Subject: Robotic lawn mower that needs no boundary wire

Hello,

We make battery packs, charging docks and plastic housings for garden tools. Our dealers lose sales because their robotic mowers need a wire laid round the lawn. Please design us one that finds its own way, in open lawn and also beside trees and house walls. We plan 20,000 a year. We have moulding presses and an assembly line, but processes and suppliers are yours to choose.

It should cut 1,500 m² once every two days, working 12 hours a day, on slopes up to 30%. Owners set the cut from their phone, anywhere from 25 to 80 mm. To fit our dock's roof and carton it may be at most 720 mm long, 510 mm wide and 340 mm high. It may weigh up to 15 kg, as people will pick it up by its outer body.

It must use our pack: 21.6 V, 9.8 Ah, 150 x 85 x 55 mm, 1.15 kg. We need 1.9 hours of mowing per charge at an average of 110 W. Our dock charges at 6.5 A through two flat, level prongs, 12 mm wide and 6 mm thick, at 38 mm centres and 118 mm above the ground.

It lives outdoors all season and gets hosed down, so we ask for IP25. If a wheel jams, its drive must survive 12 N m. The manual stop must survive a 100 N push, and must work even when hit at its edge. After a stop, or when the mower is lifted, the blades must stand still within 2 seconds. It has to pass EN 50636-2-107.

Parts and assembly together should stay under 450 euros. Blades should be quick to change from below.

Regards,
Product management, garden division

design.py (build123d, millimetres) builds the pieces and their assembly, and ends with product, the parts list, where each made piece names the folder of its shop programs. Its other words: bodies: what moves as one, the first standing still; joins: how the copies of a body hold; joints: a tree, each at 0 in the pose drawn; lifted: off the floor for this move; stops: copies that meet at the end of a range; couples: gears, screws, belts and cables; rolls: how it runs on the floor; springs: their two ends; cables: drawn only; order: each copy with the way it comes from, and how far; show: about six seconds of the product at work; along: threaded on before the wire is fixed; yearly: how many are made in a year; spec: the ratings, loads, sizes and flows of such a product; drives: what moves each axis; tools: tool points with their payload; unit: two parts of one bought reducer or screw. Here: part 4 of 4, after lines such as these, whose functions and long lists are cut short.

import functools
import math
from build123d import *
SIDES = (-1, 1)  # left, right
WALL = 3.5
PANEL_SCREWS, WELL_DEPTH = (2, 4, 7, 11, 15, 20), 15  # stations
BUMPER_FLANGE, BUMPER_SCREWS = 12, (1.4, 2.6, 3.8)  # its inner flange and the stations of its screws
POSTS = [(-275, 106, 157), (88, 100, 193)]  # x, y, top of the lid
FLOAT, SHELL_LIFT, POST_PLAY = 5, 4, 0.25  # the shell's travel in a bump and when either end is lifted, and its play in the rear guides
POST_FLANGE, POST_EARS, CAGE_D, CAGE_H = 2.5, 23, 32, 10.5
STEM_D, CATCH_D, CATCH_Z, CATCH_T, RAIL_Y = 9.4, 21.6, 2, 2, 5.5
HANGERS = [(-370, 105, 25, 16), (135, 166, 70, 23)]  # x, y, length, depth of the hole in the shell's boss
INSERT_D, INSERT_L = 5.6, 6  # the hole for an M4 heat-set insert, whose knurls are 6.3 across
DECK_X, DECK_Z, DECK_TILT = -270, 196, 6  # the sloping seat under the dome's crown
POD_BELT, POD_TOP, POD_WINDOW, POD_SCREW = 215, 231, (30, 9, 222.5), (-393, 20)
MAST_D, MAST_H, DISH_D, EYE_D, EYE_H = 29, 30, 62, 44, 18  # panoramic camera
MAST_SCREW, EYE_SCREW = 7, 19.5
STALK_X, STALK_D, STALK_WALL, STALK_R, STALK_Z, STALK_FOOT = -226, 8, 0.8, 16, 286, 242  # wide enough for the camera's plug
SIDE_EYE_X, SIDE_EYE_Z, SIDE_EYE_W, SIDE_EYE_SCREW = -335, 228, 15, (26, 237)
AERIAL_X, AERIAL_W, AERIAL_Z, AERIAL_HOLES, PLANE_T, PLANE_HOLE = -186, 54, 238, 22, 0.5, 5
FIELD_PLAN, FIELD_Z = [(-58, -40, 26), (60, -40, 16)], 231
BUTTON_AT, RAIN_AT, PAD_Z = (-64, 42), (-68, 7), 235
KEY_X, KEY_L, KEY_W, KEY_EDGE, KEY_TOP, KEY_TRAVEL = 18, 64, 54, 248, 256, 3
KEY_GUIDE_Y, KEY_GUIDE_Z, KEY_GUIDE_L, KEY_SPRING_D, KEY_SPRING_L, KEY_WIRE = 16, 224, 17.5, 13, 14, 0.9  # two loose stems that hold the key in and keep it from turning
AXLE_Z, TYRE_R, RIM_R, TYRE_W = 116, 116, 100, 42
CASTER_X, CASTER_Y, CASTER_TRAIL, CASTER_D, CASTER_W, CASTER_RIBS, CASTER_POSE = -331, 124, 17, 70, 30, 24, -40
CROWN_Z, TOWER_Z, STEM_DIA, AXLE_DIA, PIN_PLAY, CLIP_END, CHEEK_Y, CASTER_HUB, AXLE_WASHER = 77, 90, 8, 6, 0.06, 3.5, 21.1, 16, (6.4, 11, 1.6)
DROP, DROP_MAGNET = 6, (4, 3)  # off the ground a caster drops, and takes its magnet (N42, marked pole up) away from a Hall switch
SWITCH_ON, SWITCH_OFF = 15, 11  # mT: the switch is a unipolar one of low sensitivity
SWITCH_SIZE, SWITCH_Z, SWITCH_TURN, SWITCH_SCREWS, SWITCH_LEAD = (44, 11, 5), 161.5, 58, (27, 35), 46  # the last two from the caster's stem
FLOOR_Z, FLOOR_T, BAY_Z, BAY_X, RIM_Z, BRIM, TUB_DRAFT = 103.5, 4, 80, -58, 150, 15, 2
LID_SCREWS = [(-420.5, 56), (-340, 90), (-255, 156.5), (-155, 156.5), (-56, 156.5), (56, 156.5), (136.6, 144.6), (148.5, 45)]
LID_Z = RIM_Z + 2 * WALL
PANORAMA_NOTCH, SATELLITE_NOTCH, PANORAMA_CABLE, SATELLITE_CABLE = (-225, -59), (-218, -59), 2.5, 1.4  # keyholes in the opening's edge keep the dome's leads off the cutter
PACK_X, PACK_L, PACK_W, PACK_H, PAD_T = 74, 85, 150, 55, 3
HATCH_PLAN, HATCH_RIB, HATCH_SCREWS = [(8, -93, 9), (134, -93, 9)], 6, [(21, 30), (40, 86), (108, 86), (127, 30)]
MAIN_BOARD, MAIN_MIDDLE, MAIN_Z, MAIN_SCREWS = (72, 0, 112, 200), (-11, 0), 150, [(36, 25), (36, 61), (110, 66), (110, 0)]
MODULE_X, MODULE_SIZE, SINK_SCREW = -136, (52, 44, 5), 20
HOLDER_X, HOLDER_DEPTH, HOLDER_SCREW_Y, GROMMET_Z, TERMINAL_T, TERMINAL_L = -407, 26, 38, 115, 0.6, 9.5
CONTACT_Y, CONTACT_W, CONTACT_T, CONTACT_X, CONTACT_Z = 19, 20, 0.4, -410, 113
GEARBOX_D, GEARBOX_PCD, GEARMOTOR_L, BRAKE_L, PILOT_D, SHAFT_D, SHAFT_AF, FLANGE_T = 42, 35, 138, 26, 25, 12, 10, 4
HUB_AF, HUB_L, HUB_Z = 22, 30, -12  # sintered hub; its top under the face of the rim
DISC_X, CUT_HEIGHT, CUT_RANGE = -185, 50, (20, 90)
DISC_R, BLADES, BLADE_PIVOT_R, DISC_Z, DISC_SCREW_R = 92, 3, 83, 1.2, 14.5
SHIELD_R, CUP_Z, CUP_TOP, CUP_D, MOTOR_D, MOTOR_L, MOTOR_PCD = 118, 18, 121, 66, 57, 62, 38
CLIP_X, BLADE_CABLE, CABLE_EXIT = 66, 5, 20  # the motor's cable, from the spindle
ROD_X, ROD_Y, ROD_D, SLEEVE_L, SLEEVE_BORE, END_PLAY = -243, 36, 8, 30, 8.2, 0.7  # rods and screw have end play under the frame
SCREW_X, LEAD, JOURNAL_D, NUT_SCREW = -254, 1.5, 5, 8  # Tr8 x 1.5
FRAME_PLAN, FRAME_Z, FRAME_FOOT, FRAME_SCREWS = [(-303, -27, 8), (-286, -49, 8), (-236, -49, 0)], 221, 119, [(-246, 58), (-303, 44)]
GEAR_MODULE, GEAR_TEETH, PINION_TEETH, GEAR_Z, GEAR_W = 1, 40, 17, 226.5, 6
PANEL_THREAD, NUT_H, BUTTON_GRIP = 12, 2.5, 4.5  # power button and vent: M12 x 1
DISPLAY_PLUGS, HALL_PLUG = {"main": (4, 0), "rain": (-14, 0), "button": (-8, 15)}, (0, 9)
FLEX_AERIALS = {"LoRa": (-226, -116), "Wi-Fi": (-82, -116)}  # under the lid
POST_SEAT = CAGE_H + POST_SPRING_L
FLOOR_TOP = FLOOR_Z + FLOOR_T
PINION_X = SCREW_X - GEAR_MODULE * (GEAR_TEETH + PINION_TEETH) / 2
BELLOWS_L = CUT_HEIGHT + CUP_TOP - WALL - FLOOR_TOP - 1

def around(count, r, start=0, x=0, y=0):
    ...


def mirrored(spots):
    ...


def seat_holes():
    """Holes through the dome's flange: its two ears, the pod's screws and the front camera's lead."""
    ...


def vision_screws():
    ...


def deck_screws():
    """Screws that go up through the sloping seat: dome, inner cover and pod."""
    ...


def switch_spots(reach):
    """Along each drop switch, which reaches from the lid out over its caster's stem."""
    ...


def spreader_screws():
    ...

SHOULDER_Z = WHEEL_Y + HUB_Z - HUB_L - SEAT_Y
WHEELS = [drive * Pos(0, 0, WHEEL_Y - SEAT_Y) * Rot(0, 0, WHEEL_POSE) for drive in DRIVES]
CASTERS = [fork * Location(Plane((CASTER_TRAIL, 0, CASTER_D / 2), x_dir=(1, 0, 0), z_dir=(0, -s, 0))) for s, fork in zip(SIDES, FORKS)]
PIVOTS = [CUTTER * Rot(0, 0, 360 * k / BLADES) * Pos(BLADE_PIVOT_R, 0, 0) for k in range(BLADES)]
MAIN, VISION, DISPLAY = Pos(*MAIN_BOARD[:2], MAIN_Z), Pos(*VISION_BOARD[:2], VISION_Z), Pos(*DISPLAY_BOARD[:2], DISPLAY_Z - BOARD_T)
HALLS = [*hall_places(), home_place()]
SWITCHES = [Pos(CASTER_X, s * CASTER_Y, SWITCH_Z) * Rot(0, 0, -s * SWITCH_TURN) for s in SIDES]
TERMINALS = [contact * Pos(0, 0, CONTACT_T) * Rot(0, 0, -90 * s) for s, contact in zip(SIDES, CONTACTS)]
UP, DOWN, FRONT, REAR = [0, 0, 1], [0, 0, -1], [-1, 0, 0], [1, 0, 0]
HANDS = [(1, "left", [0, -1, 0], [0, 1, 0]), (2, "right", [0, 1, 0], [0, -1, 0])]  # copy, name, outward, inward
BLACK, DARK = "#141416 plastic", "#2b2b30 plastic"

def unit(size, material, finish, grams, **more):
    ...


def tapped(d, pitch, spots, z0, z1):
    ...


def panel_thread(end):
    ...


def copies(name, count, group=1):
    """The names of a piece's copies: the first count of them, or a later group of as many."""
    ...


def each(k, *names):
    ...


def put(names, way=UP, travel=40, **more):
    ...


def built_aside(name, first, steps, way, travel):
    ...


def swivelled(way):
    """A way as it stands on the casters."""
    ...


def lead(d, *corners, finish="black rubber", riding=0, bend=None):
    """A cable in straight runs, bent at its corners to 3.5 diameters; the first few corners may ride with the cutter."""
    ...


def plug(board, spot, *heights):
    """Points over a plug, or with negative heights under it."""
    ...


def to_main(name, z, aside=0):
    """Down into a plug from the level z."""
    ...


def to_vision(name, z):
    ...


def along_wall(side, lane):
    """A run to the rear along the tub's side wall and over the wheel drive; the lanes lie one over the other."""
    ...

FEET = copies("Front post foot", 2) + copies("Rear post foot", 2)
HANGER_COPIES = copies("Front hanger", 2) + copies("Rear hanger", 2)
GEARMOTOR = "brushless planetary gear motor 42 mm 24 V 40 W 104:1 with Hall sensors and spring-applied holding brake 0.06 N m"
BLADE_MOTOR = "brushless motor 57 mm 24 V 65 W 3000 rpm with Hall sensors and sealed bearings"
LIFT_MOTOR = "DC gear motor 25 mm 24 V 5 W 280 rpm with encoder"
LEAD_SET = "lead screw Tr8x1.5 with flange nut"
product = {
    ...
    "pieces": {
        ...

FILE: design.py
        **{f"{end} hanger": unit(f"hexagon spacer M4 x {length} male-female", "stainless steel", "stainless steel", round(0.33 * length),
                                 threads=[{"male": True, "d": 4, "pitch": 0.7, "from": [0, 0, length], "to": [0, 0, length + INSERT_L]}, *tapped(4, 0.7, [(0, 0)], 0, 11)]) for end, (_, _, length, _) in zip(("Front", "Rear"), HANGERS)},
        "Hanger washer": unit("penny washer 4.3 x 25 x 1.5", "stainless steel", "stainless steel", 5.6), "Axle washer": unit("small washer ISO 7092 M6", "stainless steel", "stainless steel", 0.8),
        "Axle spacer": unit("spacer sleeve 6.2 x 10 x 20", "aluminium", "aluminium", 2.6), "Gearbox sleeve": unit("compression limiter 4.4 x 6 x 4, knurled", "steel", "zinc steel", 0.4), "Ring terminal": unit("crimp ring terminal M3 for 1 mm2", "copper", "tin", 0.3),
        "Wheel washer": unit("washer ISO 7093 M6", "steel", "zinc steel", 2.8), "Spindle washer": unit("heavy washer DIN 7349 M4", "steel", "zinc steel", 1.2), "Key washer": unit("washer ISO 7093 M3", "steel", "zinc steel", 0.4),
        "Blade screw": unit("mower blade shoulder screw M4x6", "stainless steel", "stainless steel", 2, threads=[{"male": True, "d": 4, "pitch": 0.7, "from": [0, 0, 0], "to": [0, 0, -6]}]),
        "Shaft seal": unit("lip seal 12x20x4 NBR", "rubber NBR", "black rubber", 2), "Spindle seal": unit("lip seal 10x18x4 NBR", "rubber NBR", "black rubber", 1.6),
        "Grommet": unit("slit sealing grommet 10 EPDM for two leads", "rubber EPDM", "black rubber", 1),  # slit seals close round their leads after these are through
        "Wire seal": unit("slit wire seal 6.5 for 3 mm cable", "silicone", "grey rubber", 0.1), "Switch seal": unit("slit wire seal 6.5 for 2 mm cable", "silicone", "grey rubber", 0.1),
        **dict.fromkeys(("Gearbox washer", "Shield washer"), unit("bonded seal 4.1x8x1 NBR", "stainless steel", "stainless steel", 0.2)),
        "Console washer": unit("bonded seal 3.05x6.4x1 NBR", "stainless steel", "stainless steel", 0.15), "Deck washer": unit("sealing washer 3.2x8x1 with a bonded EPDM face", "stainless steel", "stainless steel", 0.2),
        "Bellows clamp": unit("cable tie 4.8 x 300", "PA6", BLACK, 1.6, flexible=True), "Vent": unit("membrane vent M12x1 IP67 with O-ring", "PA6", BLACK, 1.5, threads=panel_thread(-7)),
        "Lock nut": unit("lock nut M12x1", "PA6", BLACK, 0.3, threads=tapped(PANEL_THREAD, 1, [(0, 0)], NUT_H, 0)),
        "Wheel gearmotor": unit(GEARMOTOR, "steel", "blackened steel", 900, threads=tapped(4, 0.7, around(4, GEARBOX_PCD / 2, 45), 0, -9)),
        "Wheel gearmotor shaft": unit(GEARMOTOR, "steel", "steel", 55, threads=tapped(6, 1, [(0, 0)], SHOULDER_Z + HUB_L - 1, SHOULDER_Z + HUB_L - 19)),
        "Blade motor": unit(BLADE_MOTOR, "steel", "blackened steel", 640, threads=tapped(4, 0.7, around(4, MOTOR_PCD / 2, 45), CUP_Z + WALL, CUP_Z + WALL + 9)),
        "Blade motor shaft": unit(BLADE_MOTOR, "steel", "steel", 30, threads=tapped(4, 0.7, [(0, 0)], DISC_Z + 0.8, DISC_Z + 13)),
        "Lift motor": unit(LIFT_MOTOR, "steel", "zinc steel", 100, threads=tapped(3, 0.5, mirrored([(0, 8.5)]), 0, -5)), "Lift motor shaft": unit(LIFT_MOTOR, "steel", "steel", 2),
        "Lead screw": unit(LEAD_SET, "stainless steel", "stainless steel", 38), "Lead nut": unit(LEAD_SET, "brass", "brass", 12),
        "Battery": unit("lithium-ion battery pack 21.6 V 9.8 Ah with protection board and thermistor", "PC-ABS", BLACK, 1150),
        "Vision module": unit("Linux vision system-on-module 5 V 5 W with Wi-Fi and Bluetooth", "aluminium", "aluminium", 30, threads=tapped(3, 0.5, around(2, SINK_SCREW), MODULE_SIZE[2], 0.5)),
        "Panoramic camera": unit("panoramic camera module 360 deg USB 5 V 1 W", "aluminium", "aluminium", 45, threads=tapped(2.5, 0.45, mirrored([(0, EYE_SCREW)]), 0, 5.5)),
        "Front camera": unit("camera and depth sensor module with lamp IP67 USB 5 V 2 W", "PC", BLACK, 18), "Side sensor": unit("time-of-flight sensor module I2C 3.3 V", "PC", BLACK, 4),
        "Patch aerial": unit("GNSS patch antenna L1 L2 35 mm", "ceramic", "#c8b79a plastic", 28), "Flex aerial": unit("self-adhesive flex antenna 40 x 12", "PET", BLACK, 0.5),
        "Gap pad": unit("thermal gap pad 200 x 24 x 0.5", "silicone", "grey rubber", 6), "Block pad": unit("soft thermal gap pad 28 x 26 x 3, self-adhesive", "silicone", "grey rubber", 6),
        "Drop switch": unit(f"Hall switch IP67 3.3 V, on at {SWITCH_ON} mT and off at {SWITCH_OFF} mT, in a flat case, with lead", "PA6", BLACK, 4),
        "Power button": unit("sealed push button M12x1 IP67 with O-ring 36 V 50 mA", "PA6", BLACK, 4, threads=panel_thread(-12)),
    },
    "bodies": {
        "chassis": ["Tub-1"],
        **{f"{hand} wheel": each(k, "Wheel gearmotor shaft", "Wheel bearing inner", "Wheel hub", "Wheel", "Tyre", "Wheel washer", "Wheel screw", "Hub cap", "Cap button") for k, hand, _, _ in HANDS},
        **{f"{hand} pivot": copies("Swivel bearing inner", 2, k) + each(k, "Swivel spacer") for k, hand, _, _ in HANDS},
        **{f"{hand} fork": each(k, "Caster fork", "Caster stem", "Stem clip", "Drop magnet", "Caster axle", "Axle spacer", "Axle clip") + copies("Caster bearing inner", 2, k) + copies("Axle washer", 2, k) for k, hand, _, _ in HANDS},
        **{f"{hand} caster": each(k, "Caster wheel") + copies("Caster bearing outer", 2, k) for k, hand, _, _ in HANDS},
        "cutter": each(1, "Motor cup", "Home magnet", "Lead nut", "Cup O-ring", "Blade motor", "Shield", "Motor plate", "Spindle seal") + copies("Nut screw", 2) + copies("Shield washer", 4) + copies("Shield screw", 4) + ["Bellows clamp-2"],
        "disc": each(1, "Blade motor shaft", "Disc hub", "Disc", "Spindle washer", "Spindle screw") + copies("Disc screw", 3) + copies("Blade insert", BLADES) + copies("Blade screw", BLADES),
        **{f"blade {k + 1}": each(k + 1, "Blade") for k in range(BLADES)},
        "lift screw": each(1, "Lead screw", "Lift gear", "Gear clip") + copies("Lift bearing inner", 2),
        "lift rotor": each(1, "Lift motor shaft", "Lift pinion", "Pinion clip"),
        "stop key": each(1, "Stop key", "Key magnet") + copies("Key washer", 2) + copies("Key screw", 2),
        "shell": each(1, "Shell", "Top panel", "Bumper") + copies("Panel screw", 2 * len(PANEL_SCREWS)) + copies("Bumper screw", 2 * len(BUMPER_SCREWS))
                 + copies("Post socket", 4) + copies("Post head", 4) + copies("Post stem", 4) + copies("Stem screw", 4) + copies("Post magnet", 4)
                 + copies("Hanger insert", 4) + HANGER_COPIES + copies("Hanger washer", 4) + copies("Hanger screw", 4),
    },
    "joins": [
        *([f"{a}-{k}", f"{b}-{k}", how] for k in (1, 2) for a, b, how in (
            ("Shaft seal", "Motor flange", "press"), ("Wheel bearing outer", "Motor flange", "press"), ("Wheel bearing inner", "Wheel gearmotor shaft", "press"), ("Tyre", "Wheel", "overmould"),
            ("Hub cap", "Wheel", "snap"), ("Cap button", "Hub cap", "glue"), ("Caster stem", "Caster fork", "press"), ("Stem clip", "Caster stem", "snap"), ("Axle clip", "Caster axle", "snap"),
            ("Drop magnet", "Caster stem", "glue"))),
        *([name, "Tub-1", "press"] for name in copies("Swivel bearing outer", 4) + copies("Guide rod", 2) + ["Lift bearing outer-1"]),
        *([name, "Disc-1", "press"] for name in copies("Blade insert", BLADES)), *([name, "Shell-1", "press"] for name in copies("Hanger insert", 4)),  # knurled and heat-set
        *([name, f"{seat}-{k}", "press"] for k in (1, 2) for piece, count, seat in (("Gearbox sleeve", 4, "Motor flange"), ("Caster bearing outer", 2, "Caster wheel")) for name in copies(piece, count, k)),
        *([f"{a}-{k}", b.format(k), how] for k in (1, 2, 3, 4) for a, b, how in (
            ("Post magnet", "Post stem-{}", "glue"), ("Post head", "Post socket-{}", "snap"), ("Post socket", "Top panel-1", "press"))),
        ["Lift bearing outer-2", "Lift frame-1", "press"], ["Lift bearing inner-1", "Lead screw-1", "press"], ["Pack pad-1", "Battery-1", "glue"], ["Block pad-1", "Heat block-1", "glue"],
        *([name, "Lid-1", "press"] for name in ["Wire seal-1", "Lid seal-1", *copies("Switch seal", 2)]), ["Spindle seal-1", "Motor plate-1", "press"],
        ["Pinion clip-1", "Lift motor shaft-1", "snap"], ["Gear clip-1", "Lead screw-1", "snap"], ["Home magnet-1", "Motor cup-1", "glue"],
        ["Bellows clamp-1", "Bellows-1", "clamp"], ["Bellows-1", "Tub-1", "clamp"],  # the second tie clamps the upper cuff on the motor cup likewise
        ["Key magnet-1", "Stop key-1", "glue"], ["Vision module-1", "Vision board-1", "solder"], ["Patch aerial-1", "Ground plane-1", "glue"],
        ["Front camera-1", "Camera pod-1", "glue"], ["Camera stalk-1", "Inner cover-1", "glue"], ["Keypad film-1", "Console-1", "glue"], ["Grommet-1", "Tub-1", "snap"],
        *([name, "Console-1", "press"] for name in copies("Rain pin", 2)), *([name, "Lid-1", "glue"] for name in copies("Flex aerial", 2)),
    ],

    "joints": [
        *({"name": f"{hand} wheel", "type": "hinge", "on": "chassis", "moves": f"{hand} wheel", "at": list(WHEELS[k - 1].position), "axis": [0, -1, 0]} for k, hand, _, _ in HANDS),
        *({"name": f"{hand} swivel", "type": "hinge", "on": "chassis", "moves": f"{hand} pivot", "at": [CASTER_X, out[1] * CASTER_Y, TOWER_Z], "axis": UP} for _, hand, out, _ in HANDS),
        *({"name": f"{hand} drop", "type": "slide", "on": f"{hand} pivot", "moves": f"{hand} fork", "at": [CASTER_X, out[1] * CASTER_Y, TOWER_Z], "axis": DOWN, "range": [0, DROP], "lifted": True} for _, hand, out, _ in HANDS),
        *({"name": f"{hand} caster", "type": "hinge", "on": f"{hand} fork", "moves": f"{hand} caster", "at": list(CASTERS[k - 1].position), "axis": swivelled([0, -1, 0])} for k, hand, _, _ in HANDS),
        {"name": "lift", "type": "slide", "on": "chassis", "moves": "cutter", "at": [ROD_X, ROD_Y, CUT_HEIGHT + CUP_TOP], "axis": UP, "range": [z - CUT_HEIGHT for z in CUT_RANGE]},
        {"name": "lift screw", "type": "hinge", "on": "chassis", "moves": "lift screw", "at": [SCREW_X, 0, FRAME_Z], "axis": UP},
        {"name": "lift rotor", "type": "hinge", "on": "chassis", "moves": "lift rotor", "at": [PINION_X, 0, FRAME_Z], "axis": UP},
        {"name": "disc", "type": "hinge", "on": "cutter", "moves": "disc", "at": [DISC_X, 0, CUT_HEIGHT + CUP_Z], "axis": DOWN},
        *({"name": f"blade {k + 1}", "type": "hinge", "on": "disc", "moves": f"blade {k + 1}", "at": list(pivot.position), "axis": UP} for k, pivot in enumerate(PIVOTS)),
        {"name": "stop key", "type": "slide", "on": "chassis", "moves": "stop key", "at": [KEY_X, 0, FIELD_Z], "axis": DOWN, "range": [0, KEY_TRAVEL]},
        # The shell slides on its rails, in its rear guides; its nose also swings 4.5 to each side, and either end rises 4 off the rails when the mower is lifted by it
        {"name": "bump", "type": "slide", "on": "chassis", "moves": "shell", "at": [*POSTS[1][:2], POSTS[1][2] + CATCH_Z + CATCH_T], "axis": REAR, "range": [-FLOAT, FLOAT]},
    ],
    "stops": [
        {"joint": "lift", "at": CUT_RANGE[0] - CUT_HEIGHT, "between": ["Motor cup-1", "Tub-1"]}, {"joint": "lift", "at": CUT_RANGE[1] - CUT_HEIGHT, "between": ["Motor cup-1", "Lift frame-1"]},
        {"joint": "stop key", "at": 0, "between": ["Key washer-1", "Console-1"]}, {"joint": "stop key", "at": KEY_TRAVEL, "between": ["Stop key-1", "Console-1"]},
        *({"joint": f"{hand} drop", "at": at, "between": [f"{name}-{k}", ring]} for k, hand, _, _ in HANDS for at, name, ring in zip((0, DROP), ("Caster fork", "Stem clip"), copies("Swivel bearing inner", 2, k))),
        *({"joint": "bump", "at": s * FLOAT, "between": ["Post stem-1", FEET[0]]} for s in SIDES),
    ],
    "couples": [
        {"follows": "lift screw", "drive": "lift", "ratio": -360 / LEAD, "between": ["Lead screw-1", "Lead nut-1"], "unit": True},
        {"follows": "lift rotor", "drive": "lift screw", "ratio": -GEAR_TEETH / PINION_TEETH, "between": ["Lift pinion-1", "Lift gear-1"]},
    ],
    "springs": [
        *({"copy": f"Key spring-{k}", "from": ["chassis", [KEY_X, out[1] * KEY_GUIDE_Y, FIELD_Z]], "to": ["stop key", [KEY_X, out[1] * KEY_GUIDE_Y, FIELD_Z + KEY_SPRING_L]]} for k, _, out, _ in HANDS),
        *({"copy": f"Post spring-{k + 1}", "from": ["chassis", [x, y, z + CAGE_H]], "to": ["shell", [x, y, z + POST_SEAT]]} for k, (x, y, z) in enumerate(mirrored(POSTS))),
        {"copy": "Bellows-1", "from": ["chassis", [DISC_X, 0, FLOOR_TOP + 0.5]], "to": ["cutter", [DISC_X, 0, FLOOR_TOP + 0.5 + BELLOWS_L]]},  # a seal that folds with little force
    ],
    "drives": [
        *({"joint": f"{hand} wheel", "by": each(k, "Wheel gearmotor", "Wheel gearmotor shaft"), "rated": 5, "peak": 12, "speed": 228} for k, hand, _, _ in HANDS),
        {"joint": "disc", "by": ["Blade motor-1", "Blade motor shaft-1"], "rated": 0.2, "peak": 0.28, "speed": 18000},
        {"joint": "lift", "by": ["Lift motor-1", "Lift motor shaft-1"], "rated": 150, "peak": 300, "speed": 2.9},
    ],
    "tools": [{"on": "Disc-1", "at": [DISC_X, 0, CUT_HEIGHT], "payload_kg": 0}],
    "rolls": {"along": FRONT, "wheels": [[f"{hand} {kind}", f"{name}-{k}"] for k, hand, _, _ in HANDS for kind, name in (("wheel", "Tyre"), ("caster", "Caster wheel"))]},
    # Rails. VBAT: the pack, 21.6 V (25.2 charged), with two thin leads for its thermistor, through a 10 A fuse and a MOSFET that the power button turns on and the controller holds.
    #        The dock charges the pack with 6.5 A, ahead of that MOSFET: two nose contacts, a 10 A fuse, a shunt with a monitor, the controller's charge switch and a diode. The vision board has a 2 A fuse of its own.
    #        5 V, 3 A: one step-down converter on the main board (Hall sensors, stop comparators, buzzer) and one on the vision board (module, cameras). 3.3 V: a linear regulator on each. 12 V, for the gate drivers: one on the main board.
    # Wheel motors, 1.5 A, 3.7 A peak, and blade motor, 3.5 A, 4.9 A peak: one three-phase bridge of 3.5 A, 6.5 A peak, each on the main board; phases and Hall sensors share one cable.
    #        Each has a brake there, three MOSFETs and 0.33 ohm resistors for 11 A, which is on whenever its bridge is off, also with the controller in reset or the mower switched off.
    #        The wheel motors' holding brakes have 18 V coils in the same cables, 5 W to open and 1.25 W at half voltage to stay open, over MOSFETs on the main board. The stop key's latch cuts their current too, and springs close them.
    # Lift motor, 0.3 A: H-bridge on the main board, which holds it to that current at the end stops, with its encoder in the same cable; the home switch is a Hall board on the lift frame.
    # Stop key, bump and lift by the shell: magnets over Hall boards of two linear channels, each with a cable to the main board. Lift by the chassis: a Hall switch over each caster, with a cable to the main board.
    #        Either channel of the stop key trips a latch that cuts all four drives and brakes wheels and blade without the controller.
    # Keys, display, power button and rain pins: display board, one cable to the main board. Cameras, side sensors and three aerials: vision board, one cable to the main board.
    # Every lead from the lid is long enough to be plugged in with the lid held 150 over the tub.
    "cables": [
        # The pack's leads lie in a loop, which follows it down the channel until it is out of the bay and can be unplugged.
        *(lead(d, (PACK_X - PACK_L / 2 + 10, y, BAY_Z + PACK_H - 6.5), (-50, y, 128.5), (-50, y, 174), *to_main("battery", 174, y), finish=f"{colour} rubber")
          for d, y, colour in ((2.6, -6, "red"), (2.6, -2, "black"), (1.2, 2, "white"), (1.2, 6, "black"))),
        *(lead(5, (-14.85, s * 30, AXLE_Z + 14.85), (-30, s * 30, 146), (-30, s * 44, 181), *to_main(f"{hand} wheel", 181)) for s, hand in zip(SIDES, ("left", "right"))),
        # The blade motor's cable arches over the cup's rim into its ear, and hangs from there in a bow that takes up the stroke.
        lead(BLADE_CABLE, *((DISC_X + x, 0, CUT_HEIGHT + z) for x, z in ((CABLE_EXIT, CUP_Z + WALL + MOTOR_L), (CABLE_EXIT, 92), (CLIP_X - 38, 114), (CLIP_X - 38, CUP_TOP + 19), (CLIP_X, CUP_TOP + 19), (CLIP_X, 97))),
             (-104, 79, 140), (-48, 79, 140), (-22, 79, 181), *to_main("blade", 181), riding=6),
        lead(3, (PINION_X, 0, FRAME_Z - 56), (PINION_X, 0, 111), (PINION_X, -112, 111), *along_wall(-1, 0), (16, -109, 142), (39, -116, 167), *to_main("lift", 167)),
        # The home switch's lead runs down outside the lift frame, away from the gears, and crosses the tub under the frame's foot, which holds it there.
        lead(2.5, *plug(HALLS[5], HALL_PLUG, 1, 11), (-296, 42, 240), (-296, 42, 160), (-288, 63, 136), (-288, 63, 111), (-288, -72, 111), (-280, -104, 124), *along_wall(-1, 3)[:2], (-46, -136, 138), (-30, -112, 156), (20, -106, 180), (48, -94, 167), *to_main("home", 167)),
        *(lead(2.5, *plug(HALLS[k], HALL_PLUG, 1, 33), *along_wall(s, 1), (50, s * 117, 146), (85, s * 116, 166), *to_main(name, 166)) for k, s, name in ((0, -1, "front left"), (1, 1, "front right"))),
        *(lead(2.5, *plug(HALLS[k], HALL_PLUG, 1, 11), (44, s * 72, 175), (44, s * 34, 175), (100, s * 34, 170), *to_main(name, 166)) for k, s, name in ((2, -1, "rear left"), (3, 1, "rear right"))),
        *(lead(2, *((switch * Pos(x, 0, SWITCH_SIZE[2] / 2)).position for x in (SWITCH_SIZE[0] - 5, SWITCH_LEAD)), (*spot, 118), (-288, s * 118, 118), *along_wall(s, 2), (x, s * 111, 164), *to_main(f"{hand} drop", 164))
          for s, hand, switch, spot, x in zip(SIDES, ("left", "right"), SWITCHES, switch_spots(SWITCH_LEAD), (14, 56))),
        lead(2.5, *plug(HALLS[4], HALL_PLUG, 1, 15), (88, 0, 181), (88, -21, 180), (40, -21, 180), (40, -42, 181), (111, -42, 181), *to_main("stop", 178)),
        lead(3, *plug(DISPLAY, DISPLAY_PLUGS["main"], -1, -26), (-86, 0, 195), (-86, 30, 194), (0, 30, 186), (86, 24, 182), *to_main("display", 180)),
        *(lead(1, (RAIN_AT[0], s * RAIN_AT[1], PAD_Z - 12), (RAIN_AT[0], s * RAIN_AT[1], 218.5), (-60, s * 4, 218.5), (-59, s * 3, 209), *(p + Vector(0, s, 0) for p in plug(DISPLAY, DISPLAY_PLUGS["rain"], -12, -1))) for s in SIDES),
        lead(1.2, (*BUTTON_AT, PAD_Z - 13), (*BUTTON_AT, 217.8), (-58, 17, 218), (-56, 15, 207), *plug(DISPLAY, DISPLAY_PLUGS["button"], -14, -1)),
        # The charging leads are threaded from inside, ring terminal first.
        *(lead(2, (terminal * Pos(TERMINAL_L - 3, 0, 1.7)).position, (CONTACT_X - 2.1, s * 2.6, CONTACT_Z), (-400, s * 1.6, GROMMET_Z), (-380, s * 1.6, GROMMET_Z), (-330, 48 + s * 1.6, 117 + s * 1.2), (-300, 76, 117 + s * 1.2), (-80, 96, 117 + s * 1.2),
               (-40, 16 + s * 2, 117 + s * 1.2), (-40, 16 + s * 2, 174), *to_main("charge", 174, 2 * s), finish=colour) for s, terminal, colour in zip(SIDES, TERMINALS, ("red rubber", "black rubber"))),
        lead(4, *to_vision("main", 141)[::-1], (-66, -40, 146), (-40, -18, 178), *to_main("vision", 178)),
        lead(PANORAMA_CABLE, (DECK_X + EYE_D / 2 + 1.5, 0, STALK_Z), (STALK_X, 0, STALK_Z), (STALK_X, 0, 230), (*PANORAMA_NOTCH, 216), (*PANORAMA_NOTCH, 145), (-225, -128, 145), (-176, -128, 145), (-176, -100, 145),
             *to_vision("panorama", 145), bend=STALK_R - 4),
        lead(3, (*seat_holes()[-1][:2], POD_WINDOW[2] - 6.5), (*seat_holes()[-1][:2], 168), (-372, 48, 138), (-326, 48, 134), (-326, -62, 134), (-284, -82, 134), (-200, -94, 134), *to_vision("front", 134)),
        *(lead(2, (SIDE_EYE_X, s * 32, SIDE_EYE_Z), (SIDE_EYE_X, s * 10, SIDE_EYE_Z), (SIDE_EYE_X, s * 10, 156 + s * 2), (-376 - s * 2, s * 10 - 14, 152 + s * 2), (-376 - s * 2, -50, 144 + s * 2), (-296, -80, 139.5 + s * 1.5), (-182 + s * 7, -90, 139.5 + s * 1.5),
               *to_vision(f"{hand} eye", 139.5 + s * 1.5)) for s, hand in zip(SIDES, ("left", "right"))),
        lead(SATELLITE_CABLE, (AERIAL_X, 0, AERIAL_Z), (AERIAL_X, 0, 230), (*SATELLITE_NOTCH, 222), (*SATELLITE_NOTCH, 131), (-216, -126, 131), (-172, -126, 130), (-172, -104, 129), (-224, -104, 128), *to_vision("satellite", 128)),
        *(lead(1.4, (x, y, LID_Z - WALL - 0.4), (x, y, 148), (x + 12 * s, y, 140), (x + 12 * s, -130, 139), (x + 50 * s, -130, 127), (x + 50 * s, -70, 127), (x + 24 * s, -70, 127), (x + 24 * s, -115, 127), *to_vision(name, 126.5))
          for s, (name, (x, y)) in zip(SIDES, FLEX_AERIALS.items())),
    ],
    "order": [
        {"put": ["Tub-1"]},
        *(step for k, hand, out, inward in HANDS for step in (
            *built_aside(f"{hand} drive", f"Motor flange-{k}", [
                put(each(k, "Wheel bearing outer", "Wheel bearing inner"), inward), put(copies("Gearbox sleeve", 4, k), out), put(f"Flange O-ring-{k}", inward),
                put(each(k, "Wheel gearmotor", "Wheel gearmotor shaft"), inward, 60), put(copies("Gearbox washer", 4, k), out), put(copies("Gearbox screw", 4, k), out), put(f"Shaft seal-{k}", out, 50)], out, 190),
            put(copies("Flange screw", 4, k), out),
            put(each(2 * k - 1, "Swivel bearing outer", "Swivel bearing inner"), DOWN), put(f"Swivel spacer-{k}", travel=70), put(each(2 * k, "Swivel bearing outer", "Swivel bearing inner")),
            *built_aside(f"{hand} caster", f"Caster fork-{k}", [
                put(f"Caster stem-{k}", DOWN, 140), put(f"Drop magnet-{k}"),
                *built_aside(f"{hand} roller", f"Caster wheel-{k}", [
                    put(each(2 * k - 1, "Caster bearing outer", "Caster bearing inner"), swivelled(out)), put(f"Axle spacer-{k}", swivelled(inward)),
                    put(each(2 * k, "Caster bearing outer", "Caster bearing inner"), swivelled(inward))], DOWN, 60),
                put(copies("Axle washer", 2, k), DOWN), put(f"Caster axle-{k}", swivelled(out), 50), put(f"Axle clip-{k}", swivelled(FRONT), 15)], DOWN, 90),
            put(f"Stem clip-{k}", swivelled(FRONT), 15))),
        # The lower bearing is pressed on the bare screw, and then into the tub by a sleeve on its outer ring. The screw is turned to run the cutter's nut down it
        *built_aside("screw", "Lead screw-1", [put(each(1, "Lift bearing outer", "Lift bearing inner"), DOWN, 20)], UP, 50), put(copies("Guide rod", 2), travel=50),
        *built_aside("cutter", "Motor cup-1", [
            put("Home magnet-1"), put("Lead nut-1"), put(copies("Nut screw", 2)), put("Bellows-1", DOWN, 110), put("Bellows clamp-2", in_place="tied"),
            put(each(1, "Blade motor", "Blade motor shaft"), travel=130)], UP, 180),
        put("Bellows clamp-1", in_place="tied"),
        *built_aside("shield", "Motor plate-1", [put("Spindle seal-1", DOWN), put("Cup O-ring-1"), put("Shield-1")], DOWN, 40), put(copies("Shield washer", 4), DOWN), put(copies("Shield screw", 4), DOWN),
        *built_aside("lift", "Lift frame-1", [
            put(each(2, "Lift bearing outer", "Lift bearing inner"), DOWN, 120), put(each(1, "Lift motor", "Lift motor shaft"), DOWN, 120), put(copies("Lift motor screw", 2)),
            put("Hall board-6"), put(copies("Hall screw", 2, 6))], UP, 120),
        put(copies("Frame screw", 4), travel=120), put("Lift gear-1"), put("Gear clip-1", FRONT, 15), put("Lift pinion-1"), put("Pinion clip-1", list(Vector(FRONT).rotate(Axis.Z, 180 / PINION_TEETH)), 15),
        put("Grommet-1", FRONT, 20),
        *built_aside("charging", "Contact holder-1", [put(copies("Charging contact", 2), FRONT), put(copies("Ring terminal", 2), FRONT), put(copies("Contact screw", 2), FRONT)], FRONT, 30), put(copies("Holder screw", 2), FRONT, 50),
        *built_aside("vision", "Vision board-1", [put("Vision module-1"), put("Heat block-1"), put(copies("Sink screw", 2)), put("Block pad-1")], UP, 60),
        *built_aside("main", "Main board-1", [put("Gap pad-1", DOWN), put("Heat spreader-1", DOWN), put(copies("Spreader screw", len(spreader_screws())))], UP, 40),
        put(copies("Board screw", len(mirrored(MAIN_SCREWS) + vision_screws())), travel=50),
        *built_aside("lid", "Lid-1", [
            put("Vent-1"), put("Lock nut-1", DOWN, 50), put(copies("Flex aerial", 2), DOWN), put("Wire seal-1"), put(copies("Drop switch", 2)), put(copies("Switch screw", 4)), put(copies("Switch seal", 2), DOWN),
            *(step for k, foot in enumerate(FEET, 1) for step in built_aside(f"post {k}", foot, [
                put(f"Post spring-{k}"), put(f"Post head-{k}"), *built_aside(f"stem {k}", f"Post stem-{k}", [put(f"Post magnet-{k}", DOWN)], DOWN, 40), put(f"Stem screw-{k}")], UP, 40)),
            put(copies("Post screw", 8)),
            *built_aside("console", "Console-1", [
                put(copies("Rain pin", 2)), put("Power button-1"), put("Lock nut-2", DOWN), put("Keypad film-1"), put("Display board-1", DOWN), put(copies("Display screw", 4), DOWN), put(copies("Key spring", 2)),
                *built_aside("key", "Stop key-1", [put("Key magnet-1", DOWN)], UP, 40), put(copies("Key washer", 2), DOWN), put(copies("Key screw", 2), DOWN), put("Console gasket-1", DOWN)], UP, 40),
            put(copies("Console washer", 4), DOWN, 90), put(copies("Console screw", 4), DOWN, 90), put(copies("Hall board", 5), DOWN, 80), put(copies("Hall screw", 10), DOWN, 80),
            *built_aside("cameras", "Inner cover-1", [
                *built_aside("mast", "Camera mast-1", [put("Panoramic camera-1"), put(copies("Camera screw", 2), DOWN)], UP, 20), put(copies("Mast screw", 2), DOWN, 80), put("Camera stalk-1"),
                *({"put": [f"Side sensor-{k}"], "path": [[0, 12 * inward[1], 0], [0, 0, -70]]} for k, _, _, inward in HANDS),
                *built_aside("aerial", "Ground plane-1", [put("Patch aerial-1")], DOWN, 60), put(copies("Sensor screw", 6), DOWN, 70)], UP, 60),
            put("Dome gasket-1", travel=130), put("Dome-1", travel=130), put(copies("Ear screw", 2), travel=120),
            *built_aside("pod", "Camera pod-1", [{"put": ["Front camera-1"], "path": [[5, 0, 0], [0, 0, -60]]}], UP, 130),
            put(copies("Deck washer", len(deck_screws())), DOWN, 90), put(copies("Deck screw", len(deck_screws())), DOWN, 90), put("Lid seal-1", DOWN)], UP, 110),
        put(copies("Lid screw", 2 * len(LID_SCREWS))), put("Sink gasket-1"), put("Heat sink-1"), put(copies("Fin screw", 2)),
        put("Disc hub-1", DOWN), put("Spindle washer-1", DOWN), put("Spindle screw-1", DOWN),
        *built_aside("disc", "Disc-1", [put(copies("Blade insert", BLADES), DOWN), put(copies("Blade", BLADES), DOWN), put(copies("Blade screw", BLADES), DOWN)], DOWN, 30), put(copies("Disc screw", 3), DOWN),
        *(step for k, hand, out, _ in HANDS for step in (
            put(f"Wheel hub-{k}", out), *built_aside(f"{hand} wheel", f"Wheel-{k}", [put(f"Tyre-{k}", in_place="poured")], out, 50),  # the tyre is injected round the wheel in a second mould
            put(f"Wheel washer-{k}", out), put(f"Wheel screw-{k}", out), *built_aside(f"{hand} cap", f"Hub cap-{k}", [put(f"Cap button-{k}", out)], out, 30))),
        *built_aside("pack", "Battery-1", [put("Pack pad-1")], DOWN, 70), put("Hatch gasket-1", DOWN), put("Battery hatch-1", DOWN), put(copies("Hatch screw", 2 * len(HATCH_SCREWS)), DOWN),
        *built_aside("shell", "Shell-1", [
            put("Top panel-1", travel=100), put(copies("Panel screw", 2 * len(PANEL_SCREWS)), DOWN, 230), put("Bumper-1", DOWN, 60), put(copies("Bumper screw", 2 * len(BUMPER_SCREWS)), DOWN, 70),
            put(copies("Post socket", 4), DOWN, 210), put(copies("Hanger insert", 4), DOWN, 100), put(HANGER_COPIES, DOWN, 100)], UP, 300),
        put(copies("Hanger washer", 4), DOWN, 30), put(copies("Hanger screw", 4), DOWN, 30),
    ],
    "show": [
        {"move": {"lift": CUT_RANGE[1] - CUT_HEIGHT, "left swivel": -CASTER_POSE, "right swivel": -CASTER_POSE}, "seconds": 1}, {"move": {"lift": CUT_RANGE[0] - CUT_HEIGHT, "disc": 720}, "seconds": 1.5},
        {"move": {"roll": 600, "disc": 4320}, "seconds": 2.5, "steady": True}, {"move": {"bump": FLOAT, "disc": 4680}, "seconds": 0.3},
        {"move": {"roll": 350, "bump": 0, "left swivel": 180 - CASTER_POSE, "right swivel": -180 - CASTER_POSE, "disc": 5760}, "seconds": 1.2}, {"move": {"stop key": KEY_TRAVEL, "lift": 0}, "seconds": 0.7},
    ],
    "spec": {
        "size": [645, 456, 305],
        "grams": 13000,
        "volts": 21.6, "watts": 110, "ip": 25, "run_hours": 1.9,
        "loads": [*({"joint": f"{hand} wheel", "newton_metres": 12} for _, hand, _, _ in HANDS), {"joint": "stop key", "newtons": 100}],
    },
}
